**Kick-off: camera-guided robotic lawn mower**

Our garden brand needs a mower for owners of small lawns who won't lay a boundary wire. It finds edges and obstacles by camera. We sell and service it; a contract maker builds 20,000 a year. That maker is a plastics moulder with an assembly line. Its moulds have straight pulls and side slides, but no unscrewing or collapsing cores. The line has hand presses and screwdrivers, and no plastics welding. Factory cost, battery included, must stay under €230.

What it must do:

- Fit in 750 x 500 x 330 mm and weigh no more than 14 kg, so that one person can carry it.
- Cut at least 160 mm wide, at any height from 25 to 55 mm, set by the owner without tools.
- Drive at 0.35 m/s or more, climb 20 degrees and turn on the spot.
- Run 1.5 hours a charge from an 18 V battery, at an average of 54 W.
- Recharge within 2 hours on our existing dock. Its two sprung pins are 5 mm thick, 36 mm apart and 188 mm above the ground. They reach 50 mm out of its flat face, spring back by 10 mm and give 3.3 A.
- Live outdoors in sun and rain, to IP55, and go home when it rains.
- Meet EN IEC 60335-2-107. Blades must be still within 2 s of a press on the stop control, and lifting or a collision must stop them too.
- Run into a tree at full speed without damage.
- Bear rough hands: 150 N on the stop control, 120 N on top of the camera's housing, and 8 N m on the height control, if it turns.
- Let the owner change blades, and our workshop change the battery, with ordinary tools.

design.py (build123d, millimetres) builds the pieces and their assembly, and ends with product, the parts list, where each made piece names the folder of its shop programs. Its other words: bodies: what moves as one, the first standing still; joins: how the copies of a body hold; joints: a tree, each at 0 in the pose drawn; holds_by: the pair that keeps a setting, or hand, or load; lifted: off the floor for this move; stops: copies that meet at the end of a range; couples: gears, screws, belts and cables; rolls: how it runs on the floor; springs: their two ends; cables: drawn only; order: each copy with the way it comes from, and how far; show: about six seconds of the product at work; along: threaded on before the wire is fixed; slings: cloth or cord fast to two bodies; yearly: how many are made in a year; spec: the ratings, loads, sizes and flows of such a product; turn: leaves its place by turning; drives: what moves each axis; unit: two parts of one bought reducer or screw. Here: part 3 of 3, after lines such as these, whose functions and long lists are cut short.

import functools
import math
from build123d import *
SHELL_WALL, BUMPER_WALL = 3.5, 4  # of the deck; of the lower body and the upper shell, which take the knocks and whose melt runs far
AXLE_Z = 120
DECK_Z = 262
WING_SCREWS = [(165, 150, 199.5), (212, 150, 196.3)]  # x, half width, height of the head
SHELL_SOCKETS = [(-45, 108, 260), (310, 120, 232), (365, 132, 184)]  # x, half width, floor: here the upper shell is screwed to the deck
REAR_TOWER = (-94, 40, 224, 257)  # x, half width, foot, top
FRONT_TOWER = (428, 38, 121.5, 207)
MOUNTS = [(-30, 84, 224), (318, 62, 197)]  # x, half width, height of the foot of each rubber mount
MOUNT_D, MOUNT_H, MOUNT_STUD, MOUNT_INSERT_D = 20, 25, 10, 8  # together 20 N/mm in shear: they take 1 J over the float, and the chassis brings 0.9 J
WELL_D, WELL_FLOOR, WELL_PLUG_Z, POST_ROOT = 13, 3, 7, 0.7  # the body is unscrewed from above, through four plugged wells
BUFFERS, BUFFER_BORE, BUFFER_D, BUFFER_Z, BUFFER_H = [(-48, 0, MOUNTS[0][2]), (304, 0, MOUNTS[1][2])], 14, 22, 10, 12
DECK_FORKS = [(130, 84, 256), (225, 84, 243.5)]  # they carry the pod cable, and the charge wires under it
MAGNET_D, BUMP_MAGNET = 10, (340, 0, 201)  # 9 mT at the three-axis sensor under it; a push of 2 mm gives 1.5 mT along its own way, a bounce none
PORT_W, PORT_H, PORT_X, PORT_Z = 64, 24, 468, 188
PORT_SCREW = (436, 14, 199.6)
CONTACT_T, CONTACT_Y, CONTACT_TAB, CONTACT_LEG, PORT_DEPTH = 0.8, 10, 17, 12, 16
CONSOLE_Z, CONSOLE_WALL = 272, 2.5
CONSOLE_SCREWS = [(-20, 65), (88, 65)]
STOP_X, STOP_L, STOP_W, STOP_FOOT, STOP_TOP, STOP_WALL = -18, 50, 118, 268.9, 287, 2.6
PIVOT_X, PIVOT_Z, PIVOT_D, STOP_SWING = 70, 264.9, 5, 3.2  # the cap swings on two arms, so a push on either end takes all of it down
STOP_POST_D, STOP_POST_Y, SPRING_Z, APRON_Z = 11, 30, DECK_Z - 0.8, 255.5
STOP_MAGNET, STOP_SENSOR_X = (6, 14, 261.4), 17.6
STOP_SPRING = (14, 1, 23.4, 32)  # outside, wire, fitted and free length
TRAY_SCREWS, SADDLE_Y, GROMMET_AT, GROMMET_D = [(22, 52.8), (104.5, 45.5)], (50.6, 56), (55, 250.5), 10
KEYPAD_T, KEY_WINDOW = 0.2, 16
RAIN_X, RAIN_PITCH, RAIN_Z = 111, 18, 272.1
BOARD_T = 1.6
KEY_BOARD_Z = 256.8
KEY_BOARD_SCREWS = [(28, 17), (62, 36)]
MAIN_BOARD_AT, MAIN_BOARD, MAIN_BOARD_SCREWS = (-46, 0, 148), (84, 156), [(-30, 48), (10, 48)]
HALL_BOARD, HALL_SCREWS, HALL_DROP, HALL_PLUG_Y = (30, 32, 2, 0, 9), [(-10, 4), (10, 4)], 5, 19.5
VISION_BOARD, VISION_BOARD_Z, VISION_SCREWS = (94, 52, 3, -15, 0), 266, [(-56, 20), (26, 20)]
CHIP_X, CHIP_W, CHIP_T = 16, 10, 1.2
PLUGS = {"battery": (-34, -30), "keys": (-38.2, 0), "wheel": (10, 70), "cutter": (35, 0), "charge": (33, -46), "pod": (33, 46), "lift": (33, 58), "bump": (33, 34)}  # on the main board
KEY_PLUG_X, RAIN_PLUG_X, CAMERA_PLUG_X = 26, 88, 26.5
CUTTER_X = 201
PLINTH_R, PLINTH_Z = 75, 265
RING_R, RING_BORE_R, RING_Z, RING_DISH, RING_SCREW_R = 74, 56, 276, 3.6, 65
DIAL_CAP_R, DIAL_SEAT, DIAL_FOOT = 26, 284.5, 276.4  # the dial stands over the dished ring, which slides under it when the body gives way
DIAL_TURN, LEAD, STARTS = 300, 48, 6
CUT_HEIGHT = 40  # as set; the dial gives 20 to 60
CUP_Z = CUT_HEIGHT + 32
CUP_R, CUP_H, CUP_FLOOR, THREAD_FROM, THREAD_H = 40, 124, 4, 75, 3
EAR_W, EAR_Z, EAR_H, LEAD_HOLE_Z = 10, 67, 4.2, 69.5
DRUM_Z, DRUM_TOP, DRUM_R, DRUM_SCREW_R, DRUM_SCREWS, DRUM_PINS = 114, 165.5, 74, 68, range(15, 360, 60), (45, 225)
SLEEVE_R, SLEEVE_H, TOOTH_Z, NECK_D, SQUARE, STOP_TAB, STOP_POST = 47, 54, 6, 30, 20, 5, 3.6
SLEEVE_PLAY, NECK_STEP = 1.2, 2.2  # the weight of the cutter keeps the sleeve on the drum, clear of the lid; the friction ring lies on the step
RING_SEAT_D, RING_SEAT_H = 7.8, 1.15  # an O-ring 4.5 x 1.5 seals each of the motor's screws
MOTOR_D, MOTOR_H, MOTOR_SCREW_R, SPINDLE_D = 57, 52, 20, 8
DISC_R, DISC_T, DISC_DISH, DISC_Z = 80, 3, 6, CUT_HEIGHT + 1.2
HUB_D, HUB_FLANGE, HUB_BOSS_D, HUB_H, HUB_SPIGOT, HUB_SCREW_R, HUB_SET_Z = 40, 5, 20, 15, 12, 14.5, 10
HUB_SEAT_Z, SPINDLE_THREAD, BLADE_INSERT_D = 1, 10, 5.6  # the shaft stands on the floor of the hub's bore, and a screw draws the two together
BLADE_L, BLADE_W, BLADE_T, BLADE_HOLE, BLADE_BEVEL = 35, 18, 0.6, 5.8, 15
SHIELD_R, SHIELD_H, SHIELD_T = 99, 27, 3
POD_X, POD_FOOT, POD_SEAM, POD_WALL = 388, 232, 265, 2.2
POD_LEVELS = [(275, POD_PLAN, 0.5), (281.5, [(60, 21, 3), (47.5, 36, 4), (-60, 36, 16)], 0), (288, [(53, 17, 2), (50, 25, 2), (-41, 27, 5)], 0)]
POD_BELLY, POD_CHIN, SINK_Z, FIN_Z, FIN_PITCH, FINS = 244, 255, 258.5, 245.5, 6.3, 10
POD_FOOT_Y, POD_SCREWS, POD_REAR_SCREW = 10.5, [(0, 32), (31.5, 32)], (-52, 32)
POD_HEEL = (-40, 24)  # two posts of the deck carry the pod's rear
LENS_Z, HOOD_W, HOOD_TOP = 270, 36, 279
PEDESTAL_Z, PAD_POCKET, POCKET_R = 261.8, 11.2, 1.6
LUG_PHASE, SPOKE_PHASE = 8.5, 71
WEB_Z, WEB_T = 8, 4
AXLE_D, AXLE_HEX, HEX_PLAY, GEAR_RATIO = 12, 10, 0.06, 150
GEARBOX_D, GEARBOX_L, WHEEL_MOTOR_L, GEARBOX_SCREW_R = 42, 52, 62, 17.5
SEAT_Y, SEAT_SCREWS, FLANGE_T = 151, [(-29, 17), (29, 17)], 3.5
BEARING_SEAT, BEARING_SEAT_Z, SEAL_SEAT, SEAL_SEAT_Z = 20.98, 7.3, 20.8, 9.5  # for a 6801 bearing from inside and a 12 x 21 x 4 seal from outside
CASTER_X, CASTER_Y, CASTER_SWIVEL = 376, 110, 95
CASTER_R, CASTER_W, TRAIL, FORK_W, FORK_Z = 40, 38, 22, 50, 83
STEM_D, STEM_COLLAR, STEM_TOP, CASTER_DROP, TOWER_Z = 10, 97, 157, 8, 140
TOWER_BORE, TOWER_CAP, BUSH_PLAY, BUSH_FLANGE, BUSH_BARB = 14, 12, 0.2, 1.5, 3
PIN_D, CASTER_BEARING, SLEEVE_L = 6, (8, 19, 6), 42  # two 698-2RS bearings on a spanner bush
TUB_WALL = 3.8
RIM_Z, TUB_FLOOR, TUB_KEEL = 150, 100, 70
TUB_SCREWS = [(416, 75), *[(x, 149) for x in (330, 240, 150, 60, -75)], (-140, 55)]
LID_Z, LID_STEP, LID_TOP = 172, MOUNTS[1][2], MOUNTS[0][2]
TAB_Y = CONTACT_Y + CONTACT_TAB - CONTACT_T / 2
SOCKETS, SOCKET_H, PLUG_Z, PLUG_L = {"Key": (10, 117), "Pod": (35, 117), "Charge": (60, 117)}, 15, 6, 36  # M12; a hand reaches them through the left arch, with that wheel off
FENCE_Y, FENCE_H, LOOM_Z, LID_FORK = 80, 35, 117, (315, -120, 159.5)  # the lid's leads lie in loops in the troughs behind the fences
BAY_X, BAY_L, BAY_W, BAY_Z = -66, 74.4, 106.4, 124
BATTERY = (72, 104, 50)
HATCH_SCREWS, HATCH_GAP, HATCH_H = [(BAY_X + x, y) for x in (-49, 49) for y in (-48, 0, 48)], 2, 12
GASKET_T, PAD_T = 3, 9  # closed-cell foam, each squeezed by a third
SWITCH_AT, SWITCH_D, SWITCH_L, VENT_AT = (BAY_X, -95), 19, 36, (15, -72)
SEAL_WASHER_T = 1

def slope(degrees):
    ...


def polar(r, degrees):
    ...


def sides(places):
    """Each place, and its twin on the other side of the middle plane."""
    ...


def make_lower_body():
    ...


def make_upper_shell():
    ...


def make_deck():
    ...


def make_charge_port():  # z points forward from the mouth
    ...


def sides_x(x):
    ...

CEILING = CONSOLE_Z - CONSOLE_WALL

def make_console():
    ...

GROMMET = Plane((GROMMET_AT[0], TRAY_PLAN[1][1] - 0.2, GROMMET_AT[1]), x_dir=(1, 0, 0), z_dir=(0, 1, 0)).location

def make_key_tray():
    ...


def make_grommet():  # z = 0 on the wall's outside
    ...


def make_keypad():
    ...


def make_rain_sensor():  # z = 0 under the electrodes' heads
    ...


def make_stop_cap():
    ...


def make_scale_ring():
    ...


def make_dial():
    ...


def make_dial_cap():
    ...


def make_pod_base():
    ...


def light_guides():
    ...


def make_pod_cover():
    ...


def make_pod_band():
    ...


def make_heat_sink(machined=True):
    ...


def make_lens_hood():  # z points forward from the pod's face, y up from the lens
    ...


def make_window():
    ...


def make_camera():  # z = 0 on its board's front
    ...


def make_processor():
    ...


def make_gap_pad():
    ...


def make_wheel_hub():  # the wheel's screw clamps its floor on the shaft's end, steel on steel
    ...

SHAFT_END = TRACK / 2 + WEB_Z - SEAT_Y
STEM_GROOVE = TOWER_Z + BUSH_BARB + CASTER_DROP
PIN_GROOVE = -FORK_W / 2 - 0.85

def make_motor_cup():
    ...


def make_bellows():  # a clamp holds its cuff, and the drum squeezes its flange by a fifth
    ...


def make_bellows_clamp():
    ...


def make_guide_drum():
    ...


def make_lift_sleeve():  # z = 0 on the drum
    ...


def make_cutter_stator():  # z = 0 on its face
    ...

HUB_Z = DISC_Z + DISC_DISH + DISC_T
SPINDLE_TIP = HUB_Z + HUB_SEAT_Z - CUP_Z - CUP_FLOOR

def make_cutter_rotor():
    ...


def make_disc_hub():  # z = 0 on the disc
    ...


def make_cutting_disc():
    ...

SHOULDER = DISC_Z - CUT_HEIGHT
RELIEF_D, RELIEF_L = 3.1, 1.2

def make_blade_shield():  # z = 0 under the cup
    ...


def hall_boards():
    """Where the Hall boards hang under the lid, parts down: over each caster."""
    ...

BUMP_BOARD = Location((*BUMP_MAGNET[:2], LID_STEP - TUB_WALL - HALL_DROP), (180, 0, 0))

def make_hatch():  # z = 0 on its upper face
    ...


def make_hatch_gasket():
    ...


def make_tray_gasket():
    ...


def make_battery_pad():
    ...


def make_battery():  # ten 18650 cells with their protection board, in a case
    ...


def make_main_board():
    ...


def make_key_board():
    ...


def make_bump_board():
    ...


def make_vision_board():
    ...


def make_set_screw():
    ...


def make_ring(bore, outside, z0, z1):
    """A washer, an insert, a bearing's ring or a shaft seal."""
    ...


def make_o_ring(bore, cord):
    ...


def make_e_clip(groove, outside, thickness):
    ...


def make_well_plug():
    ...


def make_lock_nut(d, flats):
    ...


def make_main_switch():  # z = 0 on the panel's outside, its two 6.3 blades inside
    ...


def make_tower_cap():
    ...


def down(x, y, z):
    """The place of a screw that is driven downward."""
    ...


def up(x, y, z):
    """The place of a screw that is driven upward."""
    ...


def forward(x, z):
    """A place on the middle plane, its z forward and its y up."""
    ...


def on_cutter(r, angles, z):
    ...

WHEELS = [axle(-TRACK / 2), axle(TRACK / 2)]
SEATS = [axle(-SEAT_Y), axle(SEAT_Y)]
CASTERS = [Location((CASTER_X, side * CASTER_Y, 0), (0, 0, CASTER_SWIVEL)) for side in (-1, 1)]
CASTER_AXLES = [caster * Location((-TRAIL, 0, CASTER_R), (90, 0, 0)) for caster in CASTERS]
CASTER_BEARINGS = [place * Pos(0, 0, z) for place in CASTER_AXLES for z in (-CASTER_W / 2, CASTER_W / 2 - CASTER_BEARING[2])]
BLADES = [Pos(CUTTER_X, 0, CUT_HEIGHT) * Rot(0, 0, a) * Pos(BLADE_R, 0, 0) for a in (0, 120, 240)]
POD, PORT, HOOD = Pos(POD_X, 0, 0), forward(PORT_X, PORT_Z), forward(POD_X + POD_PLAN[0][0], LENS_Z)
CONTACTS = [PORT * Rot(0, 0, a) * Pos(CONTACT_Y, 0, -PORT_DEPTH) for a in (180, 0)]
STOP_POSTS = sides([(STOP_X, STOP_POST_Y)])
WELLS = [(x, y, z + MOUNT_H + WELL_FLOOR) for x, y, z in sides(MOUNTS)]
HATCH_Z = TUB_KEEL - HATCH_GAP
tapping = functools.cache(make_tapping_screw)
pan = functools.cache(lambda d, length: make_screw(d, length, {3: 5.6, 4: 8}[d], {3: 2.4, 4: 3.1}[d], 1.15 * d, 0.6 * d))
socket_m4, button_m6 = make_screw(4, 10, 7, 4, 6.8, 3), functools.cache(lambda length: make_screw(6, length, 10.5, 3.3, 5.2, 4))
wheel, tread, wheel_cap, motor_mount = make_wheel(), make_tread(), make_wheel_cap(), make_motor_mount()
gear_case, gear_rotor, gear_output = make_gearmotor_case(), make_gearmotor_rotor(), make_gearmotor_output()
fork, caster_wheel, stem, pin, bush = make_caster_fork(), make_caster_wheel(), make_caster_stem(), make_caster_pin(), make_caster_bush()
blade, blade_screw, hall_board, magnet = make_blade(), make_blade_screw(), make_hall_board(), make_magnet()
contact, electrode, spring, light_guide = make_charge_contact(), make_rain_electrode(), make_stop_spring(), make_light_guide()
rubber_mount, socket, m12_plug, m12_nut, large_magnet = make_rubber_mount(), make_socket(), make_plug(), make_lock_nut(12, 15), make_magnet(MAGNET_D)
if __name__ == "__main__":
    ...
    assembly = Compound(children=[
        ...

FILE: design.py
        Pos(*SWITCH_AT, TUB_KEEL) * make_main_switch(),  # Main switch-1
        Pos(*SWITCH_AT, TUB_KEEL + TUB_WALL) * make_lock_nut(SWITCH_D, 22),  # Switch nut-1
        Pos(BAY_X, 0, BAY_Z - BATTERY[2]) * make_battery(),  # Battery-1
        Pos(BAY_X, 0, HATCH_Z) * make_hatch(),  # Hatch-1
        Pos(BAY_X, 0, HATCH_Z) * make_hatch_gasket(),  # Hatch gasket-1
        Pos(BAY_X, 0, HATCH_Z) * make_battery_pad(),  # Battery pad-1
        *[up(x, y, HATCH_Z - 3.2) * tapping(4.2, 16) for x, y in HATCH_SCREWS],  # Hatch screw
        Pos(MAIN_BOARD_AT) * make_main_board(),  # Main board-1
        *[Pos(MAIN_BOARD_AT) * down(x, y, BOARD_T) * tapping(2.9, 9.5) for x, y in sides(MAIN_BOARD_SCREWS)],  # Main board screw
        *[place * hall_board for place in hall_boards()],  # Hall board
        BUMP_BOARD * make_bump_board(),  # Bump board-1
        *[place * down(x, y, BOARD_T) * tapping(2.2, 6.5) for place in [*hall_boards(), BUMP_BOARD] for x, y in HALL_SCREWS],  # Hall board screw

        *[seat * motor_mount for seat in SEATS],  # Motor mount
        *[seat * Pos(0, 0, -0.75) * make_o_ring(47.5, 2) for seat in SEATS],  # Mount seal
        *[seat * down(x, y, FLANGE_T) * tapping(4.2, 16) for seat in SEATS for x, y in sides(SEAT_SCREWS)],  # Mount screw
        *[seat * gear_case for seat in SEATS],  # Gearmotor case
        *[seat * gear_rotor for seat in SEATS],  # Gearmotor rotor
        *[seat * gear_output for seat in SEATS],  # Gearmotor output
        *[seat * down(*polar(GEARBOX_SCREW_R, a), FLANGE_T) * make_ring(4.5, 7, 0, SEAL_WASHER_T) for seat in SEATS for a in range(0, 360, 90)],  # Gearmotor washer
        *[seat * down(*polar(GEARBOX_SCREW_R, a), FLANGE_T + SEAL_WASHER_T) * socket_m4 for seat in SEATS for a in range(0, 360, 90)],  # Gearmotor screw
        *[seat * Pos(0, 0, 2) * make_ring(15.1, 21, 0, 5) for seat in SEATS],  # Axle bearing outer
        *[seat * Pos(0, 0, 2) * make_ring(12, 14.9, 0, 5) for seat in SEATS],  # Axle bearing inner
        *[seat * Pos(0, 0, SEAL_SEAT_Z) * make_ring(12, 21, 0, 4) for seat in SEATS],  # Axle seal
        *[place * wheel for place in WHEELS],  # Wheel
        *[place * make_wheel_hub() for place in WHEELS],  # Wheel hub
        *[place * Rot(0, 0, LUG_PHASE) * tread for place in WHEELS],  # Tread
        *[place * Rot(0, 0, SPOKE_PHASE) * wheel_cap for place in WHEELS],  # Wheel cap
        *[place * Pos(0, 0, WEB_Z + WEB_T) * make_ring(6.4, 18, 0, 1.6) for place in WHEELS],  # Wheel washer
        *[place * Pos(0, 0, WEB_Z + WEB_T + 1.6) * button_m6(16) for place in WHEELS],  # Wheel screw

        *[Pos(x, y, TUB_FLOOR) * bush for x, y in sides([(CASTER_X, CASTER_Y)])],  # Caster bush
        *[Pos(x, y, TOWER_Z - TOWER_CAP) * make_tower_cap() for x, y in sides([(CASTER_X, CASTER_Y)])],  # Tower cap
        *[caster * fork for caster in CASTERS],  # Caster fork
        *[caster * stem for caster in CASTERS],  # Caster stem
        *[caster * Pos(0, 0, STEM_TOP - 3) * magnet for caster in CASTERS],  # Lift magnet
        *[caster * Pos(0, 0, STEM_GROOVE) * make_e_clip(8, 16, 1) for caster in CASTERS],  # Stem clip
        *[place * caster_wheel for place in CASTER_AXLES],  # Caster wheel
        *[place * make_ring(11.7, CASTER_BEARING[1], 0, CASTER_BEARING[2]) for place in CASTER_BEARINGS],  # Caster bearing outer
        *[place * make_ring(CASTER_BEARING[0], 11.5, 0, CASTER_BEARING[2]) for place in CASTER_BEARINGS],  # Caster bearing inner
        *[place * make_ring(PIN_D + 0.1, CASTER_BEARING[0], -SLEEVE_L / 2, SLEEVE_L / 2) for place in CASTER_AXLES],  # Caster sleeve
        *[place * pin for place in CASTER_AXLES],  # Caster pin
        *[place * Pos(0, 0, PIN_GROOVE) * make_e_clip(5, 11, 0.7) for place in CASTER_AXLES],  # Pin clip

        Pos(CUTTER_X, 0, 0) * make_guide_drum(),  # Guide drum-1
        *[down(*at) * tapping(3.5, 13) for at in on_cutter(DRUM_SCREW_R, DRUM_SCREWS, DRUM_Z + 3.5)],  # Drum screw
        Pos(CUTTER_X, 0, 0) * make_bellows(),  # Bellows-1
        Pos(CUTTER_X, 0, CUP_Z + 1.2) * make_bellows_clamp(),  # Bellows clamp-1
        Pos(CUTTER_X, 0, CUP_Z) * make_motor_cup(),  # Motor cup-1
        Pos(CUTTER_X, 0, CUP_Z - 2.2) * make_ring(8, 16, 0, 4),  # Spindle seal-1
        *[Pos(at) * make_o_ring(4.5, 1.5) for at in on_cutter(MOTOR_SCREW_R, range(0, 360, 60), CUP_Z + CUP_FLOOR - RING_SEAT_H / 2)],  # Screw seal
        Pos(CUTTER_X, 0, CUP_Z + CUP_FLOOR) * make_cutter_stator(),  # Cutter stator-1
        Pos(CUTTER_X, 0, CUP_Z + CUP_FLOOR) * make_cutter_rotor(),  # Cutter rotor-1
        *[up(*at) * pan(4, 10) for at in on_cutter(MOTOR_SCREW_R, (0, 120, 240), CUP_Z)],  # Motor screw
        Pos(CUTTER_X, 0, CUP_Z) * make_blade_shield(),  # Blade shield-1
        *[up(*at) * pan(4, 14) for at in on_cutter(MOTOR_SCREW_R, (60, 180, 300), CUP_Z - SHIELD_T)],  # Shield screw
        Pos(CUTTER_X, 0, HUB_Z) * make_disc_hub(),  # Disc hub-1
        up(CUTTER_X, 0, HUB_Z - DISC_T) * pan(4, 12),  # Spindle screw-1
        forward(CUTTER_X + SPINDLE_D / 2 + 5.5, HUB_Z + HUB_SET_Z) * make_set_screw(),  # Set screw-1
        Pos(CUTTER_X, 0, DISC_Z) * make_cutting_disc(),  # Cutting disc-1
        *[up(*at) * pan(4, 8) for at in on_cutter(HUB_SCREW_R, (60, 180, 300), DISC_Z + DISC_DISH)],  # Disc screw
        *[place * up(0, 0, SHOULDER) * make_ring(4, BLADE_INSERT_D, -6, 0) for place in BLADES],  # Blade insert
        *[place * blade for place in BLADES],  # Blade
        *[place * blade_screw for place in BLADES],  # Blade screw
        Pos(CUTTER_X, 0, DRUM_TOP) * make_lift_sleeve(),  # Lift sleeve-1
        Pos(CUTTER_X, 0, DRUM_TOP + SLEEVE_H + NECK_STEP + 1.5) * make_o_ring(29.5, 3),  # Friction ring-1
        Pos(CUTTER_X, 0, 0) * make_dial(),  # Dial-1
        down(CUTTER_X, 0, DIAL_SEAT + 2.5) * tapping(4.2, 16),  # Dial screw-1
        Pos(CUTTER_X, 0, 0) * make_dial_cap(),  # Dial cap-1

        Location() * make_lower_body(),  # Lower body-1
        Location() * make_upper_shell(),  # Upper shell-1
        Location() * make_deck(),  # Deck-1
        *[up(*at) * tapping(3.5, 13) for at in sides(WING_SCREWS)],  # Shell screw
        *[up(x, y, top - 3) * tapping(3.5, 13) for x, y, foot, top in sides([REAR_TOWER, FRONT_TOWER])],  # Tower screw
        *[up(x, y, z - 2.5) * tapping(3.5, 13) for x, y, z in sides(SHELL_SOCKETS)],  # Deck screw
        *[Pos(at) * make_ring(6, MOUNT_INSERT_D, 0.5 - MOUNT_STUD, 0) for at in sides(MOUNTS)],  # Mount insert
        *[Pos(at) * rubber_mount for at in sides(MOUNTS)],  # Rubber mount
        *[Pos(at) * make_ring(6.4, 12, 0, 1.6) for at in WELLS],  # Rubber mount washer
        *[down(x, y, z + 1.6) * button_m6(12) for x, y, z in WELLS],  # Rubber mount screw
        *[Pos(x, y, z + WELL_PLUG_Z) * make_well_plug() for x, y, z in WELLS],  # Well plug
        *[Pos(x, y, z + BUFFER_Z) * make_ring(BUFFER_BORE, BUFFER_D, 0, BUFFER_H) for x, y, z in BUFFERS],  # Buffer
        Pos(BUMP_MAGNET) * large_magnet,  # Bump magnet-1
        PORT * make_charge_port(),  # Charge port-1
        *[up(x, y, z - 3) * tapping(3.5, 13) for x, y, z in sides([PORT_SCREW])],  # Port screw
        *[place * contact for place in CONTACTS],  # Charge contact
        *[place * Pos(0, 0, CONTACT_T) * tapping(2.9, 9.5) for place in CONTACTS],  # Contact screw
        Pos(CUTTER_X, 0, 0) * make_scale_ring(),  # Scale ring-1
        *[up(*at) * tapping(2.9, 9.5) for at in on_cutter(RING_SCREW_R, (0, 120, 240), PLINTH_Z - SHELL_WALL)],  # Ring screw

        Location() * make_console(),  # Console-1
        *[up(x, y, DECK_Z - SHELL_WALL) * tapping(2.9, 9.5) for x, y in sides(CONSOLE_SCREWS)],  # Console screw
        Pos(0, 0, CONSOLE_Z - KEYPAD_T) * make_keypad(),  # Keypad-1
        Pos(0, 0, KEY_BOARD_Z) * make_key_board(),  # Key board-1
        *[up(x, y, KEY_BOARD_Z) * tapping(2.9, 9.5) for x, y in sides(KEY_BOARD_SCREWS)],  # Key board screw
        Location() * make_key_tray(),  # Key tray-1
        Pos(0, 0, CEILING - GASKET_T) * make_tray_gasket(),  # Tray gasket-1
        *[up(x, y, DECK_Z - 3) * tapping(2.9, 9.5) for x, y in sides(TRAY_SCREWS)],  # Tray screw
        GROMMET * make_grommet(),  # Grommet-1
        Pos(RAIN_X, 0, RAIN_Z) * make_rain_sensor(),  # Rain sensor-1
        *[Pos(x, y, RAIN_Z) * electrode for x, y in sides([(RAIN_X, RAIN_PITCH / 2)])],  # Rain electrode
        Location() * make_stop_cap(),  # Stop cap-1
        *[Pos(0, y, 0) * forward(x, z) * large_magnet for x, y, z in sides([STOP_MAGNET])],  # Stop magnet
        *[Pos(x, y, SPRING_Z) * spring for x, y in STOP_POSTS],  # Stop spring

        POD * make_pod_base(),  # Pod base-1
        POD * make_pod_cover(),  # Pod cover-1
        POD * make_pod_band(),  # Pod band-1
        *[POD * place * light_guide for place in light_guides()],  # Light guide
        POD * make_heat_sink(),  # Heat sink-1
        POD * Pos(0, 0, POD_FOOT) * make_ring(4, 9, 0, 8),  # Neck seal-1
        *[POD * up(x, y, SINK_Z - 3) * tapping(2.9, 13) for x, y in sides(POD_SCREWS)],  # Sink screw
        *[POD * up(x, y, SINK_Z) * tapping(2.9, 9.5) for x, y in sides([POD_REAR_SCREW])],  # Pod screw
        *[POD * up(x, y, POD_FOOT - SHELL_WALL) * pan(3, 10) for x, y in sides([(0, POD_FOOT_Y)])],  # Neck screw
        *[POD * up(x, y, POD_BELLY - SHELL_WALL) * tapping(3.5, 13) for x, y in sides([POD_HEEL])],  # Heel screw
        POD * Pos(0, 0, VISION_BOARD_Z) * make_vision_board(),  # Vision board-1
        *[POD * down(x, y, VISION_BOARD_Z + BOARD_T) * tapping(2.2, 6.5) for x, y in sides(VISION_SCREWS)],  # Vision board screw
        POD * Pos(CHIP_X, 0, VISION_BOARD_Z) * make_processor(),  # Processor-1
        POD * Pos(CHIP_X, 0, PEDESTAL_Z) * make_gap_pad(),  # Gap pad-1
        HOOD * make_lens_hood(),  # Lens hood-1
        HOOD * Pos(0, 0, 2) * make_window(),  # Window-1
        HOOD * Pos(0, 0, -13) * make_camera(),  # Camera-1
        *[HOOD * up(x, y, -14.2) * tapping(2.2, 6.5) for x, y in sides_x(11)],  # Camera screw
    ])


def copies(name, first, last=None):
    """The first so many copies of a piece, or those from first to last."""
    return [f"{name}-{k}" for k in (range(first, last + 1) if last else range(1, first + 1))]


def made(name, material, finish, **words):
    return {name: {"folder": name.lower().replace(" ", "_"), "material": material, "finish": finish, **words}}


def tapped(d, pitch, start, end, male=False):
    return {"male": male, "d": d, "pitch": pitch, "from": list(start), "to": list(end)}


def put(names, way=None, travel=30, **words):
    return {"put": [names] if isinstance(names, str) else names, **({"from": [round(v, 6) for v in way], "travel": travel} if way is not None else {}), **words}


def point(place, x=0, y=0, z=0):
    return [round(v, 3) for v in (place * Pos(x, y, z)).position]


def heading(place, x=0, y=0, z=1):
    return [round(v, 6) for v in (place * Pos(x, y, z)).position - place.position]


def laid(d, *corners, body="frame"):
    """The way of a cable on one body: straight from corner to corner, with bends of 3.2 diameters."""
    spots = [Vector(corner) for corner in corners]
    ways = [(b - a).normalized() for a, b in zip(spots, spots[1:])]
    points = [(spots[0], ways[0])]
    for spot, come, go in zip(spots[1:], ways, ways[1:]):
        leg = 3.2 * d * slope(come.get_angle(go) / 2)
        points += [(spot - come * leg, come), (spot + go * leg, go)]
    return [[body, [round(v, 2) for v in spot], [round(v, 3) for v in way]] for spot, way in [*points, (spots[-1], ways[-1])]]


def cable(d, colour, *corners, then=()):
    return {"d": d, "finish": f"{colour} rubber", "through": [*laid(d, *corners), *then]}


def plug(name, side=1, dx=0, dy=0):
    return MAIN_BOARD_AT[0] + PLUGS[name][0] + dx, side * PLUGS[name][1] + dy


def to_board(at, rise=16):
    """The last corners of a lead, which drops into its plug on the main board."""
    return [(at[0] + 33, at[1], BOARD_TOP + rise), (*at, BOARD_TOP + rise), (*at, BOARD_TOP + 6)]


def socket_lead(name, colour, level, *rest):
    """From a socket in the lid along the left trough and back, which lets the lid be lifted and laid beside the tub."""
    (x, y), z, turn, back = SOCKETS[name], 140 + 4.5 * level, 280, FENCE_Y + 9
    return cable(4, colour, (x, y, LID_Z - 9), (x, y, z), (turn, y, z), (turn, back, z), (40 + 20 * level, back, z), *rest)


def sensor_lead(level, first, *rest):
    """From a sensor under the lid through the lid's fork, and in a double loop along the right trough."""
    (x, y, z), low, lanes = LID_FORK, LOOM_Z + 3 * level, [-FENCE_Y - 5 - 19.5 * k for k in (2, 1, 0)]
    loops = [(255 - 1.3 * level, lanes[0], low), (118, lanes[0], low), (118, lanes[1], low), (282, lanes[1], low), (282, lanes[2], low), (55 + 10 * level, lanes[2], low)]
    return cable(3, "grey", *first, (x + 30 - 5 * level, y, z + 3 * level), (x - 15 - 1.3 * level, y, z + 3 * level), *loops, *rest)


def under_deck(dy=0, dz=0):
    """The way from the nose through the deck's two forks."""
    return [(x + 0.45 * dy, y + dy, z + dz) for x, y, z in [(362, 38, 214), (292, 38, 226), (250, DECK_FORKS[1][1], 239.5), *DECK_FORKS[::-1], (105, *DECK_FORKS[0][1:])]]


def into_plug(name, dx=0, rise=26):
    """A free bend over a plug on the lid takes up the body's float."""
    x, y = SOCKETS[name]
    return [(x + dx, y - 27 + dx, PLUG_TOP + rise), (x + dx, y, PLUG_TOP + rise), (x + dx, y, PLUG_TOP)]


def wheel_lead(d, colour, side, x, z, top, at):
    end = SEAT_Y - GEARBOX_L - WHEEL_MOTOR_L
    return cable(d, colour, (x, side * end, z), (x, side * (end - 3.6 * d), z), (x, side * (end - 3.6 * d), top), (*at, top), (*at, BOARD_TOP + 6))


def cutter_lead(d, colour, y, at):
    """With a loop that follows the cutter up and down."""
    z, x = CUP_Z + LEAD_HOLE_Z, CUTTER_X - 18
    inside = laid(d, (CUTTER_X - 58, y, z), (x, y, z), (x, y, CUP_Z + CUP_FLOOR + MOTOR_H), body="cutter")
    return cable(d, colour, (*at, BOARD_TOP + 6), (*at, 172), (35, y, 172), (55, y, 190), then=inside)


def charge_wire(colour, side):
    tab = (side * TAB_Y, PORT_Z)
    return cable(2.4, colour, (PORT_X - PORT_DEPTH - CONTACT_LEG + 1, *tab), (412, *tab), (392, 34 + side * 3, 198), *under_deck(side * 1.2, -3.1), *into_plug("Charge", side * 1.2, 20))


ABOVE, BELOW, AHEAD, BEHIND = (0, 0, 1), (0, 0, -1), (1, 0, 0), (-1, 0, 0)
SIDES = [(1, "right", -1), (2, "left", 1)]
BLACK, GREY, SLATE = "#1c1d1e plastic", "#555657 plastic", "#3a3b3d plastic"
GEARMOTOR = "brushless motor 42 mm, 18 V 25 W 5100 rpm, 3 ohm, with Hall sensors, on a three-stage planetary gearbox 150:1, 4.5 N m"
CUTTER_MOTOR = "brushless motor 57 mm, 18 V 65 W 3100 rpm, 0.6 ohm, with Hall sensors, 8 mm shaft with a flat and an M4 hole, in two sealed 608 bearings"
BOARD_TOP, BOARD_REAR = MAIN_BOARD_AT[2] + BOARD_T, MAIN_BOARD_AT[0] - MAIN_BOARD[0] / 2 + 1
PACK_X, INLET_Y, INLET_Z, BLADE_Z = BAY_X - 29, PLUGS["battery"][1], BOARD_TOP + 5, TUB_KEEL + SWITCH_L - 1
RIGHT_PLUG, LEFT_PLUG, BUMP_PLUG = (point(place, 0, HALL_PLUG_Y + 4, BOARD_T + 2.7) for place in [*hall_boards(), BUMP_BOARD])
PLUG_TOP = LID_Z + PLUG_Z + PLUG_L
CODINGS = {"Key": "A-coded, 8 poles", "Pod": "B-coded, 5 poles", "Charge": "T-coded, 4 poles, 12 A"}


def drive_steps(k, side, way):
    out, inside = (0, way, 0), (0, -way, 0)
    return [
        {"group": f"{side} drive", "steps": [
            put(f"Motor mount-{k}"), put([f"Axle bearing outer-{k}", f"Axle bearing inner-{k}"], inside),
            # a sleeve bears on the inner ring through the seal's empty seat, and a screw in the shaft's end draws the shaft in
            put([f"Gearmotor {part}-{k}" for part in ("case", "rotor", "output")], inside, 70), put(copies("Gearmotor washer", 4 * k - 3, 4 * k), out),
            put(copies("Gearmotor screw", 4 * k - 3, 4 * k), out), put(f"Axle seal-{k}", out, 60), put(f"Mount seal-{k}", inside, 125)]},
        put(f"@{side} drive", out, 140), put(copies("Mount screw", 4 * k - 3, 4 * k), out, 40)]


def caster_steps(k, side, way):
    caster, axle_place = CASTERS[k - 1], CASTER_AXLES[k - 1]
    return [
        put(f"Caster bush-{k}", BELOW, 55),
        {"group": f"{side} caster", "steps": [
            put(f"Caster fork-{k}"), put(f"Caster stem-{k}", ABOVE), put(f"Lift magnet-{k}", ABOVE),
            {"group": f"{side} roller", "steps": [
                put(f"Caster wheel-{k}"), *(put([f"Caster bearing {ring}-{2 * k - n}" for ring in ("outer", "inner")], heading(axle_place, z=1 - 2 * n)) for n in (0, 1)),
                put(f"Caster sleeve-{k}", heading(axle_place), 50)]},
            put(f"@{side} roller", BELOW, 60),
            put(f"Caster pin-{k}", heading(axle_place), 60), put(f"Pin clip-{k}", heading(axle_place, -1, 0, 0), 15)]},
        put(f"@{side} caster", BELOW, 70), put(f"Stem clip-{k}", heading(caster, -1, 0, 0), 14), put(f"Tower cap-{k}", ABOVE, 40)]


def wheel_steps(k, side, way):  # the wheel is moulded round its hub, and the tread onto the wheel, not pushed on
    out = (0, way, 0)
    return [{"group": f"{side} tyre", "steps": [put(f"Wheel hub-{k}"), put(f"Wheel-{k}", out, 50), put(f"Tread-{k}", out, 60)]}, put(f"@{side} tyre", out, 60), put(f"Wheel washer-{k}", out), put(f"Wheel screw-{k}", out), put(f"Wheel cap-{k}", out)]


product = {
    "name": "Camera-guided robotic lawn mower",
    "yearly": 20000,
    "pieces": {
        **made("Lower body", "PP", BLACK), **made("Upper shell", "ASA", GREY), **made("Deck", "ASA", "#2a2b2d plastic"),
        **made("Console", "ASA", SLATE), **made("Keypad", "PET", "#6a6b6d plastic"), **made("Stop cap", "ASA", "#e0343c plastic"),
        **made("Key tray", "ASA", BLACK), **made("Tray gasket", "foam", "black foam"),
        **made("Stop spring", "stainless steel 304", "stainless steel"), **made("Rain sensor", "ASA", "#2a2b2d plastic"), **made("Rain electrode", "stainless steel 304", "stainless steel"),
        **made("Scale ring", "ASA", "#0e0e10 plastic"), **made("Dial", "ASA", GREY), **made("Dial cap", "ASA", SLATE),
        **made("Charge port", "ASA", BLACK), **made("Charge contact", "brass C260", "nickel"),
        **made("Pod base", "ASA", BLACK), **made("Pod cover", "ASA", GREY), **made("Pod band", "ASA", "#2a2b2d plastic"), **made("Light guide", "acrylic", "white plastic"),
        **made("Lens hood", "ASA", BLACK), **made("Heat sink", "aluminium A380", "black paint"),
        **made("Wheel", "PP-GF30", BLACK), **made("Wheel hub", "sintered stainless steel", "steel"), **made("Tread", "TPE", "#161718 plastic"), **made("Wheel cap", "ASA", "#4a4b4c plastic"), **made("Motor mount", "PA6-GF30", BLACK),
        **made("Caster fork", "PA6-GF30", BLACK), **made("Caster wheel", "PP", BLACK), **made("Caster bush", "acetal (POM)", "white plastic"),
        **made("Caster stem", "stainless steel 304", "stainless steel"), **made("Caster pin", "stainless steel 304", "stainless steel"),
        **made("Motor cup", "PA6-GF30", SLATE), **made("Guide drum", "PA6-GF30", BLACK), **made("Lift sleeve", "acetal (POM)", "white plastic"), **made("Bellows", "rubber EPDM", "black rubber"),
        **made("Blade shield", "PP", BLACK), **made("Disc hub", "aluminium 6061-T6", "aluminium"), **made("Cutting disc", "PA6-GF30", SLATE),
        **made("Blade", "stainless steel 420", "stainless steel"), **made("Blade screw", "stainless steel 304", "stainless steel", threads=[tapped(4, 0.7, (0, 0, SHOULDER + RELIEF_L), (0, 0, SHOULDER + 7), True)]),
        **made("Tub", "PP-GF30", BLACK), **made("Lid", "PP-GF30", "#2a2b2d plastic"), **made("Rim seal", "silicone", "white rubber"),
        **made("Hatch", "PA6-GF30", BLACK), **made("Hatch gasket", "foam", "black foam"), **made("Battery pad", "foam", "dark grey foam"),
        **made("Main board", "FR4", "green"), **made("Key board", "FR4", "green"), **made("Hall board", "FR4", "green"), **made("Bump board", "FR4", "green"), **made("Vision board", "FR4", "green"),
        "Gearmotor case": {"bought": GEARMOTOR, "finish": "steel", "material": "steel", "grams": 660, "threads": [tapped(4, 0.7, (*polar(GEARBOX_SCREW_R, a), 0), (*polar(GEARBOX_SCREW_R, a), -9)) for a in range(0, 360, 90)]},
        "Gearmotor rotor": {"bought": GEARMOTOR, "finish": "steel", "material": "steel", "grams": 110},
        "Gearmotor output": {"bought": GEARMOTOR, "finish": "steel", "material": "steel", "grams": 190, "threads": [tapped(6, 1, (0, 0, SHAFT_END), (0, 0, SHAFT_END - 14))]},
        "Cutter stator": {"bought": CUTTER_MOTOR, "finish": "black paint", "material": "steel", "grams": 500, "threads": [tapped(4, 0.7, (*polar(MOTOR_SCREW_R, a), 0), (*polar(MOTOR_SCREW_R, a), 8)) for a in range(0, 360, 60)]},
        "Cutter rotor": {"bought": CUTTER_MOTOR, "finish": "steel", "material": "steel", "grams": 160, "threads": [tapped(4, 0.7, (0, 0, SPINDLE_TIP), (0, 0, SPINDLE_TIP + SPINDLE_THREAD))]},
        "Battery": {"bought": "lithium-ion battery pack 18 V (21 V full) 5 Ah, 5S2P, with protection board, fuse and thermistor", "finish": "#2456a8 plastic", "material": "ABS", "grams": 720},
        "Camera": {"bought": "camera module 1080p with wide-angle lens, 3.3 V 0.4 W", "finish": "black plastic", "material": "ABS", "grams": 6},
        "Processor": {"bought": "vision processor with memory of the RV1103 class, QFN, rails of 0.9, 1.35, 1.8 and 3.3 V, 2 W", "finish": "black plastic", "material": "ABS", "grams": 0.4},
        "Gap pad": {"bought": "thermal gap pad 11 x 11 x 3.5, 6 W/mK", "finish": "#7fa8d0 rubber", "material": "silicone", "grams": 1},
        "Window": {"bought": "toughened cover glass, cut to 30.4 x 13.8 x 2", "finish": "clear", "material": "glass", "grams": 2},
        "Axle bearing outer": {"bought": "BEARING 6801"}, "Axle bearing inner": {"bought": "BEARING 6801"},
        **{f"Caster bearing {ring}": {"bought": "sealed ball bearing 698-2RS, 8 x 19 x 6", "finish": "steel", "material": "steel", "grams": grams} for ring, grams in (("outer", 4.8), ("inner", 2.4))},
        "Caster sleeve": {"bought": "stainless spacer tube 8 x 6.1 x 42", "finish": "stainless steel", "material": "stainless steel 304", "grams": 7},
        "Axle seal": {"bought": "radial shaft seal 12 x 21 x 4 NBR", "finish": "black rubber", "material": "rubber NBR", "grams": 2},
        "Spindle seal": {"bought": "radial shaft seal 8 x 16 x 4 NBR", "finish": "black rubber", "material": "rubber NBR", "grams": 1},
        "Mount seal": {"bought": "ORING 47.5x2"}, "Friction ring": {"bought": "ORING 29.5x3"}, "Screw seal": {"bought": "ORING 4.5x1.5"},
        "Gearmotor washer": {"bought": "bonded sealing washer M4, 4.5 x 7 x 1", "finish": "stainless steel", "material": "stainless steel 304", "grams": 0.15},
        "Bellows clamp": {"bought": "stepless ear clamp 82.5 x 7, stainless", "finish": "stainless steel", "material": "stainless steel 304", "grams": 9},
        "Grommet": {"bought": "rubber grommet for a 4 mm cable and a 10 mm hole, EPDM", "finish": "black rubber", "material": "rubber EPDM", "grams": 0.6},
        "Neck seal": {"bought": "slit sealing insert 9 x 8 for a 4 mm cable, EPDM", "finish": "black rubber", "material": "rubber EPDM", "grams": 0.5},
        "Well plug": {"bought": "blanking plug for a 13 mm hole, EPDM", "finish": "black rubber", "material": "rubber EPDM", "grams": 0.5},
        "Buffer": {"bought": "rubber bush 14 x 22 x 12, 70 Shore A, EPDM", "finish": "black rubber", "material": "rubber EPDM", "grams": 3.3},
        "Tower cap": {"bought": "round end cap 19 x 30, EPDM", "finish": "black rubber", "material": "rubber EPDM", "grams": 3},
        "Vent": {"bought": "pressure-equalising vent M12 x 1.5 with membrane and sealing ring, IP67", "finish": "light grey plastic", "material": "PA6", "grams": 2, "threads": [tapped(12, 1.5, (0, 0, 0), (0, 0, -10), True)]},
        "Main switch": {"bought": "latching push switch 19 mm with sealing ring, 24 V 15 A, IP67", "finish": "stainless steel", "material": "stainless steel 304", "grams": 22, "threads": [tapped(SWITCH_D, 1, (0, 0, 0), (0, 0, 14), True)]},
        "Switch nut": {"bought": "lock nut M19 x 1 for a panel switch", "finish": "nickel", "material": "brass", "grams": 3, "threads": [tapped(SWITCH_D, 1, (0, 0, 0), (0, 0, 3))]},
        "Rubber mount": {"bought": "rubber buffer mount 20 x 25, 40 Shore A, M6 stud and M6 hole", "finish": "black rubber", "material": "rubber NR", "grams": 22,
                         "threads": [tapped(6, 1, (0, 0, 0), (0, 0, -MOUNT_STUD), True), tapped(6, 1, (0, 0, MOUNT_H), (0, 0, MOUNT_H - 8.5))]},
        **{f"{name} socket": {"bought": f"panel connector M12 x 1 with sealing ring and lead, {coding}, IP67", "finish": "nickel", "material": "brass", "grams": 14,
                              "threads": [tapped(12, 1, (0, 0, 0), (0, 0, -9), True), tapped(12, 1, (0, 0, PLUG_Z - 2), (0, 0, SOCKET_H), True)]} for name, coding in CODINGS.items()},
        **{f"{name} plug": {"bought": f"moulded cable connector M12 x 1, {coding}, IP67", "finish": "black plastic", "material": "PA6", "grams": 12,
                            "threads": [tapped(12, 1, (0, 0, 0), (0, 0, SOCKET_H - PLUG_Z))]} for name, coding in CODINGS.items()},
        **{f"{name} nut": {"bought": f"lock nut M12 x {pitch}", "finish": "nickel", "material": "brass", "grams": 2, "threads": [tapped(12, pitch, (0, 0, 0), (0, 0, 3))]} for name, pitch in (("Socket", 1), ("Vent", 1.5))},
        "Wheel washer": {"bought": "ISO 7093 large washer M6", "finish": "stainless steel", "material": "stainless steel 304", "grams": 2.8},
        "Rubber mount washer": {"bought": "ISO7089 M6", "finish": "stainless steel"},
        "Stem clip": {"bought": "DIN6799 8"}, "Pin clip": {"bought": "DIN6799 5"},
        "Blade insert": {"bought": "brass heat-set insert M4 x 6, knurl 6.3, for a hole of 5.6", "finish": "brass", "material": "brass", "grams": 0.8, "threads": [tapped(4, 0.7, (0, 0, 0), (0, 0, -6))]},
        "Mount insert": {"bought": "brass heat-set insert M6 x 9.5, knurl 8.7, for a hole of 8", "finish": "brass", "material": "brass", "grams": 2.3, "threads": [tapped(6, 1, (0, 0, 0), (0, 0, 0.5 - MOUNT_STUD))]},
        "Lift magnet": {"bought": "MAGNET 6x3"}, "Bump magnet": {"bought": f"MAGNET {MAGNET_D}x3"}, "Stop magnet": {"bought": f"MAGNET {MAGNET_D}x3"},
        # Every machine screw, the blade screws too, has a locking patch on its thread
        **{f"{name} screw": {"bought": size, "finish": "stainless steel"} for size, names in {
            "TAPPING 4.2x16": ("Tub", "Hatch", "Mount", "Dial"), "TAPPING 3.5x13": ("Shell", "Drum", "Tower", "Port", "Heel", "Deck"), "TAPPING 2.9x13": ("Sink",),
            "TAPPING 2.9x9.5": ("Main board", "Key board", "Contact", "Ring", "Console", "Tray", "Pod"), "TAPPING 2.2x6.5": ("Hall board", "Vision board", "Camera"),
            "ISO4762 M4x10": ("Gearmotor",), "ISO7380 M6x16": ("Wheel",), "ISO7380 M6x12": ("Rubber mount",), "ISO4026 M4x6": ("Set",),
            "ISO7045 M4x10": ("Motor",), "ISO7045 M4x12": ("Spindle",), "ISO7045 M4x14": ("Shield",), "ISO7045 M4x8": ("Disc",), "ISO7045 M3x10": ("Neck",)}.items() for name in names},
    },
    "bodies": {
        # The outer body counts as frame, though it floats 10 mm each way on its rubber mounts, until its two rings meet the buffers
        "frame": ["Tub-1"],
        **{f"{side} wheel": [f"{name}-{k}" for name in ("Wheel", "Wheel hub", "Tread", "Wheel cap", "Wheel washer", "Wheel screw", "Gearmotor output", "Axle bearing inner")] for k, side, way in SIDES},
        **{f"{side} rotor": [f"Gearmotor rotor-{k}"] for k, side, way in SIDES},
        **{f"{side} caster": [*(f"{name}-{k}" for name in ("Caster fork", "Caster stem", "Lift magnet", "Stem clip", "Caster pin", "Pin clip", "Caster sleeve")), *copies("Caster bearing inner", 2 * k - 1, 2 * k)] for k, side, way in SIDES},
        **{f"{side} caster wheel": [f"Caster wheel-{k}", *copies("Caster bearing outer", 2 * k - 1, 2 * k)] for k, side, way in SIDES},
        "dial": ["Lift sleeve-1", "Dial-1", "Dial screw-1", "Dial cap-1"],
        "cutter": ["Motor cup-1", "Bellows-1", "Bellows clamp-1", "Spindle seal-1", "Cutter stator-1", "Blade shield-1", *copies("Motor screw", 3), *copies("Shield screw", 3), *copies("Screw seal", 6)],
        "disc": ["Cutter rotor-1", "Disc hub-1", "Spindle screw-1", "Set screw-1", "Cutting disc-1", *copies("Disc screw", 3), *copies("Blade insert", 3), *copies("Blade screw", 3)],
        **{f"blade {k}": [f"Blade-{k}"] for k in (1, 2, 3)},
        "stop cap": ["Stop cap-1", *copies("Stop magnet", 2)],
    },
    "joins": [
        # Inserts are set with heat, and drawn without the knurl that melts into the hole. The axle bearings are a light push fit, shut in between gearbox and
        # seal. The pod is closed by its screws, and its glue is a bead of neutral sealant. The keypad, the gaskets and the pad are self-adhesive
        *[join for k, side, way in SIDES for join in (
            [f"Wheel-{k}", f"Wheel hub-{k}", "overmould"], [f"Tread-{k}", f"Wheel-{k}", "overmould"], [f"Wheel cap-{k}", f"Wheel-{k}", "snap"], [f"Axle bearing outer-{k}", f"Motor mount-{k}", "press"], [f"Axle seal-{k}", f"Motor mount-{k}", "press"],
            [f"Axle bearing inner-{k}", f"Gearmotor output-{k}", "press"], [f"Caster stem-{k}", f"Caster fork-{k}", "press"], [f"Lift magnet-{k}", f"Caster stem-{k}", "glue"],
            [f"Stem clip-{k}", f"Caster stem-{k}", "snap"], [f"Pin clip-{k}", f"Caster pin-{k}", "snap"],
            [f"Caster bush-{k}", "Tub-1", "snap"], [f"Tower cap-{k}", "Tub-1", "press"],
            [f"Rain electrode-{k}", "Rain sensor-1", "press"], [f"Light guide-{k}", "Pod cover-1", "glue"], [f"Stop magnet-{k}", "Stop cap-1", "glue"], [f"Buffer-{k}", "Lid-1", "press"])],
        *[[f"Caster bearing {ring}-{n}", f"Caster {seat}-{(n + 1) // 2}", "press"] for n in (1, 2, 3, 4) for ring, seat in (("outer", "wheel"), ("inner", "sleeve"))],
        *[[stopper, "Deck-1", "press"] for stopper in copies("Well plug", 4)], ["Grommet-1", "Key tray-1", "press"], ["Neck seal-1", "Heat sink-1", "press"],
        ["Bellows-1", "Motor cup-1", "press"], ["Bellows clamp-1", "Bellows-1", "clamp"], ["Tray gasket-1", "Console-1", "glue"],
        *[[part, "Pod base-1", "glue"] for part in ("Pod cover-1", "Lens hood-1", "Heat sink-1")],
        *[[insert, "Cutting disc-1", "press"] for insert in copies("Blade insert", 3)], *[[insert, "Lid-1", "press"] for insert in copies("Mount insert", 4)],
        ["Spindle seal-1", "Motor cup-1", "press"], ["Dial cap-1", "Dial-1", "snap"], ["Keypad-1", "Console-1", "glue"], ["Rain sensor-1", "Console-1", "glue"],
        ["Bump magnet-1", "Deck-1", "glue"], ["Pod band-1", "Pod cover-1", "glue"], ["Window-1", "Lens hood-1", "glue"],
        ["Processor-1", "Vision board-1", "solder"], ["Hatch gasket-1", "Hatch-1", "glue"], ["Battery pad-1", "Hatch-1", "glue"],
    ],
    "joints": [
        # The casters swivel without end, and the ground steers them; spin holds the blades out
        *[joint for k, side, way in SIDES for joint in (
            {"name": f"{side} wheel", "type": "hinge", "on": "frame", "moves": f"{side} wheel", "at": point(SEATS[k - 1]), "axis": [0, 1, 0]},
            {"name": f"{side} rotor", "type": "hinge", "on": "frame", "moves": f"{side} rotor", "at": point(SEATS[k - 1], z=-GEARBOX_L - WHEEL_MOTOR_L / 2), "axis": [0, 1, 0]},
            {"name": f"{side} caster", "type": "turn-slide", "on": "frame", "moves": f"{side} caster", "at": point(CASTERS[k - 1], z=TUB_FLOOR + 20), "axis": [0, 0, 1], "range": {"slide": [-CASTER_DROP, 0], "turn": [-180, 180]}, "holds_by": "load", "lifted": True},
            {"name": f"{side} caster wheel", "type": "hinge", "on": f"{side} caster", "moves": f"{side} caster wheel", "at": point(CASTER_AXLES[k - 1]), "axis": heading(CASTER_AXLES[k - 1], z=-1)})],
        {"name": "dial", "type": "hinge", "on": "frame", "moves": "dial", "at": [CUTTER_X, 0, LID_TOP], "axis": [0, 0, 1], "range": [-DIAL_TURN / 2, DIAL_TURN / 2], "holds_by": ["Friction ring-1", "Lift sleeve-1"]},
        {"name": "lift", "type": "slide", "on": "frame", "moves": "cutter", "at": [CUTTER_X, 0, DRUM_Z], "axis": [0, 0, 1], "range": [20 - CUT_HEIGHT, 60 - CUT_HEIGHT]},
        {"name": "spindle", "type": "hinge", "on": "cutter", "moves": "disc", "at": [CUTTER_X, 0, CUP_Z + MOTOR_H / 2], "axis": list(BELOW)},  # turning this way, drag tightens the spindle screw
        *[{"name": f"blade {k + 1}", "type": "hinge", "on": "disc", "moves": f"blade {k + 1}", "at": point(place, z=BLADE_T / 2), "axis": [0, 0, 1], "holds_by": "load"} for k, place in enumerate(BLADES)],
        {"name": "stop", "type": "hinge", "on": "frame", "moves": "stop cap", "at": [PIVOT_X, 0, PIVOT_Z], "axis": [0, -1, 0], "range": [0, STOP_SWING]},
    ],
    "stops": [
        *[{"joint": "dial", "at": way * DIAL_TURN / 2, "between": ["Lift sleeve-1", "Guide drum-1"]} for way in (-1, 1)],
        {"joint": "stop", "at": 0, "between": ["Stop cap-1", "Console-1"]}, {"joint": "stop", "at": STOP_SWING, "between": ["Stop cap-1", "Deck-1"]},
        *[stop for k, side, way in SIDES for stop in (
            {"joint": f"{side} caster.slide", "at": 0, "between": [f"Caster stem-{k}", f"Caster bush-{k}"]},
            {"joint": f"{side} caster.slide", "at": -CASTER_DROP, "between": [f"Stem clip-{k}", f"Caster bush-{k}"]})],
    ],
    "couples": [
        *[{"follows": f"{side} rotor", "drive": f"{side} wheel", "ratio": GEAR_RATIO, "between": [f"Gearmotor rotor-{k}", f"Gearmotor output-{k}"], "unit": True} for k, side, way in SIDES],
        {"follows": "lift", "drive": "dial", "ratio": -LEAD / 360, "between": ["Motor cup-1", "Lift sleeve-1"], "starts": STARTS},
    ],
    "drives": [
        *[{"joint": f"{side} wheel", "by": [f"Gearmotor case-{k}", f"Gearmotor rotor-{k}"], "rated": 4.5, "peak": 9, "speed": 204} for k, side, way in SIDES],
        {"joint": "spindle", "by": ["Cutter stator-1", "Cutter rotor-1"], "rated": 0.2, "peak": 0.4, "speed": 18600},
    ],
    "rolls": {"along": [1, 0, 0], "wheels": [[f"{side} wheel", f"Tread-{k}"] for k, side, way in SIDES]},
    "springs": [{"copy": f"Stop spring-{k + 1}", "from": ["frame", [x, y, SPRING_Z]], "to": ["stop cap", [x, y, SPRING_Z + STOP_SPRING[2]]]} for k, (x, y) in enumerate(STOP_POSTS)],
    "slings": [["Bellows-1", "frame", "cutter"]],
    # Rails: VBAT 18 V (21 V full), 10 A from the battery through the main switch and a 12 A fuse; DOCK 21 V, 3.3 A from the charge contacts through the charge
    # plug, a 5 A fuse, a diode and a switch to VBAT; 5 V, 3 A from the main board's step-down converter; 3.3 V from a regulator on each of the main (0.8 A), key
    # (0.8 A) and vision (2 A) boards; on the vision board also 0.9 V (2 A), 1.8 V and 1.35 V (1 A each), which come up in that order before its 3.3 V.
    # Wheel motors (1.5 A, 3 A peak): an L6234 bridge each, by a phase lead (3 x 0.75 mm2) and a Hall lead to timer inputs. Cutter motor (3.6 A, 7 A peak): three
    # BTN8982 half bridges, by a phase lead (3 x 1 mm2) and a Hall lead.
    # Stop cap: two magnets hold two Hall switches on the key board low, by the key cable and plug against pull-ups on the main board. Either line, once high, turns
    # all nine high sides off and all nine low sides on, without the controller; so does any broken core of that cable,
    # and so does a separate watchdog on the main board if the controller hangs. The shorted windings brake the disc
    # (0.0004 kg m2, 0.05 N m/A, 0.6 ohm: 28 A at first, a time constant of 0.1 s, still in 0.5 s) and the wheels (3.5 A). The controller then stays stopped until
    # the keys start it again. Keys, lamps, radio and rain electrodes: the key board's module, by the same cable.
    # Lift magnets: a Hall board each, by a sheathed lead (3 x 0.14 mm2) to an analogue input. Bump magnet: the bump board's three-axis sensor, by a sheathed lead
    # (4 x 0.14 mm2) to the I2C bus.
    # Camera: by its flat cable to the vision board, and on by the pod cable and plug. Inertial unit and buzzer: on the main board.
    # Each lead is drawn as one round cable without its plug on the board
    "cables": [
        # The battery's leads lie in loops, so that the pack comes out of its bay before they are unplugged.
        cable(4, "black", (PACK_X, 1, BAY_Z + 3), (PACK_X, 1, 144), (-104, -100, 134), (-112, -100, 162), (-101, INLET_Y - 3, INLET_Z), (BOARD_REAR + 5, INLET_Y - 3, INLET_Z)),
        cable(3, "red", (PACK_X, -7, BAY_Z + 3), (PACK_X, -7, 137), (-92, -118, 134), (SWITCH_AT[0] - 4, -120, 134), (SWITCH_AT[0] - 4, SWITCH_AT[1], 134), (SWITCH_AT[0] - 4, SWITCH_AT[1], BLADE_Z)),
        cable(3, "red", (SWITCH_AT[0] + 4, SWITCH_AT[1], BLADE_Z), (SWITCH_AT[0] + 4, SWITCH_AT[1], INLET_Z), (-112, -78, INLET_Z - 3), (-112, INLET_Y + 4, INLET_Z), (BOARD_REAR + 5, INLET_Y + 4, INLET_Z)),
        *[wheel_lead(4, "black", way, 6, AXLE_Z + 6, 192, plug("wheel", way)) for k, side, way in SIDES],
        *[wheel_lead(3, "grey", way, 13, AXLE_Z - 2, 182, plug("wheel", way, 15)) for k, side, way in SIDES],
        cutter_lead(4, "black", -1.6, plug("cutter")), cutter_lead(3, "grey", 2.1, plug("cutter", 1, 2, 19)),
        socket_lead("Key", "grey", 0, (18, 89, 160), (-104, 89, BOARD_TOP + 2.5), (-104, 0, BOARD_TOP + 2.5), (BOARD_REAR, 0, BOARD_TOP + 2.5)),
        socket_lead("Pod", "black", 1, *to_board(plug("pod"), 22)),
        socket_lead("Charge", "red", 2, (48, 60, 202), (48, -46, 202), *to_board(plug("charge"), 20)),
        sensor_lead(0, [RIGHT_PLUG, (CASTER_X, -70, LID_FORK[2]), (345, -70, LID_FORK[2])], (30, -85, 150), *to_board(plug("lift", -1))),
        sensor_lead(1, [LEFT_PLUG, (CASTER_X, 66, LID_FORK[2]), (340, 40, LID_FORK[2] + 3)], (40, -60, 150), (40, 58, 150), *to_board(plug("lift"))),
        sensor_lead(2, [BUMP_PLUG, (BUMP_PLUG[0], -45, BUMP_PLUG[2]), (335, -70, LID_FORK[2] + 6)], (46, -58, 156), (36, 34, 156), *to_board(plug("bump"))),
        cable(4, "grey", (KEY_PLUG_X + 5, 0, KEY_BOARD_Z - 4), (85, 0, GROMMET_AT[1]), (85, 27, GROMMET_AT[1]), (GROMMET_AT[0], 27, GROMMET_AT[1]), (GROMMET_AT[0], 66, GROMMET_AT[1]), (10, 66, 242), *into_plug("Key")),
        cable(4, "black", (POD_X, 0, VISION_BOARD_Z - 4), (POD_X, 0, 212), *under_deck(), *into_plug("Pod")),
        charge_wire("black", -1), charge_wire("red", 1),
        *[cable(1.2, "white", (RAIN_X - 1, way * RAIN_PITCH / 2, 264.2), (RAIN_X - 8, way * 0.7, 264.2), (98, way * 0.7, 264.2), (RAIN_PLUG_X + 3, way * 0.7, KEY_BOARD_Z + 4)) for k, side, way in SIDES],
        cable(0.3, "orange", point(HOOD, 0, -1.4, -14.2), (POD_X + CAMERA_PLUG_X + 3, 0, LENS_Z - 1.4)),
    ],
    "order": [
        put("Tub-1"), put("Main switch-1", BELOW, 50), put("Switch nut-1", ABOVE, 45),
        *[step for side in SIDES for step in (*drive_steps(*side), *caster_steps(*side))],
        put("Bellows-1", ABOVE, 60), put("Guide drum-1", ABOVE, 60), put(copies("Drum screw", len(DRUM_SCREWS)), ABOVE, 70),
        {"group": "cutter", "steps": [put("Motor cup-1"), put("Spindle seal-1", ABOVE, 135), put(copies("Screw seal", 6), ABOVE, 135), put(["Cutter stator-1", "Cutter rotor-1"], ABOVE, 160), put(copies("Motor screw", 3), BELOW)]},

        put("@cutter", ABOVE, 135), put("Bellows clamp-1", BELOW, 20), put("Lift sleeve-1", ABOVE, 36, lead=LEAD, at=[CUTTER_X, 0, DRUM_TOP]), put("Friction ring-1", ABOVE, 70),
        put("Main board-1", ABOVE), put(copies("Main board screw", 4), ABOVE), put("Rim seal-1", ABOVE),
        {"group": "lid", "steps": [
            put("Lid-1"), put(copies("Mount insert", 4), ABOVE), put([f"{name} socket-1" for name in SOCKETS], ABOVE), put(copies("Socket nut", len(SOCKETS)), BELOW),
            put("Vent-1", ABOVE), put("Vent nut-1", BELOW), put([*copies("Hall board", 2), "Bump board-1"], BELOW), put(copies("Hall board screw", 6), BELOW)]},
        put("@lid", ABOVE, 140), put(copies("Tub screw", 2 * len(TUB_SCREWS)), BELOW), put(copies("Rubber mount", 4), ABOVE), put(copies("Buffer", 2), ABOVE),
        {"group": "deck", "steps": [
            put("Deck-1"), put("Bump magnet-1", BELOW), put("Scale ring-1", ABOVE), put(copies("Ring screw", 3), BELOW), put(copies("Stop spring", 2), ABOVE),
            {"group": "console", "steps": [
                put("Console-1"), put("Rain sensor-1", ABOVE), put(copies("Rain electrode", 2), ABOVE), put("Keypad-1", ABOVE), put("Tray gasket-1", BELOW),
                {"group": "stop cap", "steps": [put("Stop cap-1"), put(copies("Stop magnet", 2), BELOW)]}, put("@stop cap", BELOW, 40),
                put("Key board-1", BELOW), put(copies("Key board screw", 4), BELOW),
                {"group": "key tray", "steps": [put("Key tray-1"), put("Grommet-1", (0, 1, 0))]}, put("@key tray", BELOW), put(copies("Tray screw", 4), BELOW)]},
            put("@console", ABOVE, 50), put(copies("Console screw", 4), BELOW),
            {"group": "pod", "steps": [
                put("Pod base-1"),
                {"group": "vision", "steps": [put("Vision board-1"), put("Processor-1", BELOW)]}, put("@vision", ABOVE), put(copies("Vision board screw", 4), ABOVE),
                {"group": "camera", "steps": [put("Lens hood-1"), put("Window-1", AHEAD), put("Camera-1", BEHIND), put(copies("Camera screw", 2), BEHIND)]}, put("@camera", ABOVE),
                {"group": "pod cover", "steps": [put("Pod cover-1"), put("Pod band-1", ABOVE), put(copies("Light guide", 2), ABOVE)]}, put("@pod cover", ABOVE, 45), put(copies("Pod screw", 2), BELOW),
                put("Gap pad-1", BELOW), {"group": "sink", "steps": [put("Heat sink-1"), put("Neck seal-1", ABOVE, 35)]}, put("@sink", BELOW), put(copies("Sink screw", 4), BELOW)]},
            put("@pod", ABOVE), put(copies("Neck screw", 2), BELOW), put(copies("Heel screw", 2), BELOW),
            {"group": "port", "steps": [put("Charge port-1"), put(copies("Charge contact", 2), AHEAD), put(copies("Contact screw", 2), AHEAD)]}, put("@port", BEHIND), put(copies("Port screw", 2), BELOW)]},
        {"group": "body", "steps": [
            put("Lower body-1"), put("Upper shell-1", ABOVE, 200), put(copies("Shell screw", 4), BELOW),
            put("@deck", ABOVE, 200), put(copies("Tower screw", 4), BELOW, 100), put(copies("Deck screw", 2 * len(SHELL_SOCKETS)), BELOW)]},
        put("@body", ABOVE, 250), put(copies("Rubber mount washer", 4), ABOVE), put(copies("Rubber mount screw", 4), ABOVE), put(copies("Well plug", 4), ABOVE),
        *[put(f"{name} plug-1", path=[[0, 0, 12], [0, 120, 0]]) for name in SOCKETS],
        put("Dial-1", ABOVE), put("Dial screw-1", ABOVE), put("Dial cap-1", ABOVE),
        put("Blade shield-1", BELOW, 40), put(copies("Shield screw", 3), BELOW), put("Disc hub-1", BELOW), put("Spindle screw-1", BELOW), put("Set screw-1", path=[[20, 0, 0], [0, 0, -40]]),
        {"group": "disc", "steps": [put("Cutting disc-1"), put(copies("Blade insert", 3), BELOW), put(copies("Blade", 3), BELOW), put(copies("Blade screw", 3), BELOW)]},
        put("@disc", BELOW), put(copies("Disc screw", 3), BELOW),
        *[step for side in SIDES for step in wheel_steps(*side)],
        put("Battery-1", BELOW, 60),
        {"group": "hatch", "steps": [put("Hatch-1"), put("Hatch gasket-1", ABOVE), put("Battery pad-1", ABOVE)]}, put("@hatch", BELOW), put(copies("Hatch screw", len(HATCH_SCREWS)), BELOW),
    ],
    "show": [
        {"move": {"dial": 120}, "seconds": 1.2},
        {"move": {"right caster.turn": -CASTER_SWIVEL, "left caster.turn": -CASTER_SWIVEL, "spindle": 360}, "seconds": 0.8},
        {"move": {"roll": 600, "spindle": 3600, **{f"{side} caster wheel": round(math.degrees(600 / CASTER_R)) for k, side, way in SIDES}}, "seconds": 3, "steady": True},
        {"move": {"stop": STOP_SWING}, "seconds": 0.4},
        {"move": {"stop": 0, "dial": -120}, "seconds": 1.2},
    ],
    "spec": {"size": [660, 450, 290], "grams": 12500, "volts": 18, "watts": 54, "ip": 55, "run_hours": 1.5,
             "loads": [{"joint": "dial", "newton_metres": 8}, {"joint": "right wheel", "newton_metres": 9}, {"on": "Stop cap-1", "newtons": 150, "way": list(BELOW), "at": [STOP_X, 35, STOP_TOP]},
                       {"on": "Pod cover-1", "newtons": 120, "way": list(BELOW), "at": [POD_X + 45, 0, POD_LEVELS[-1][0]]}]},
}
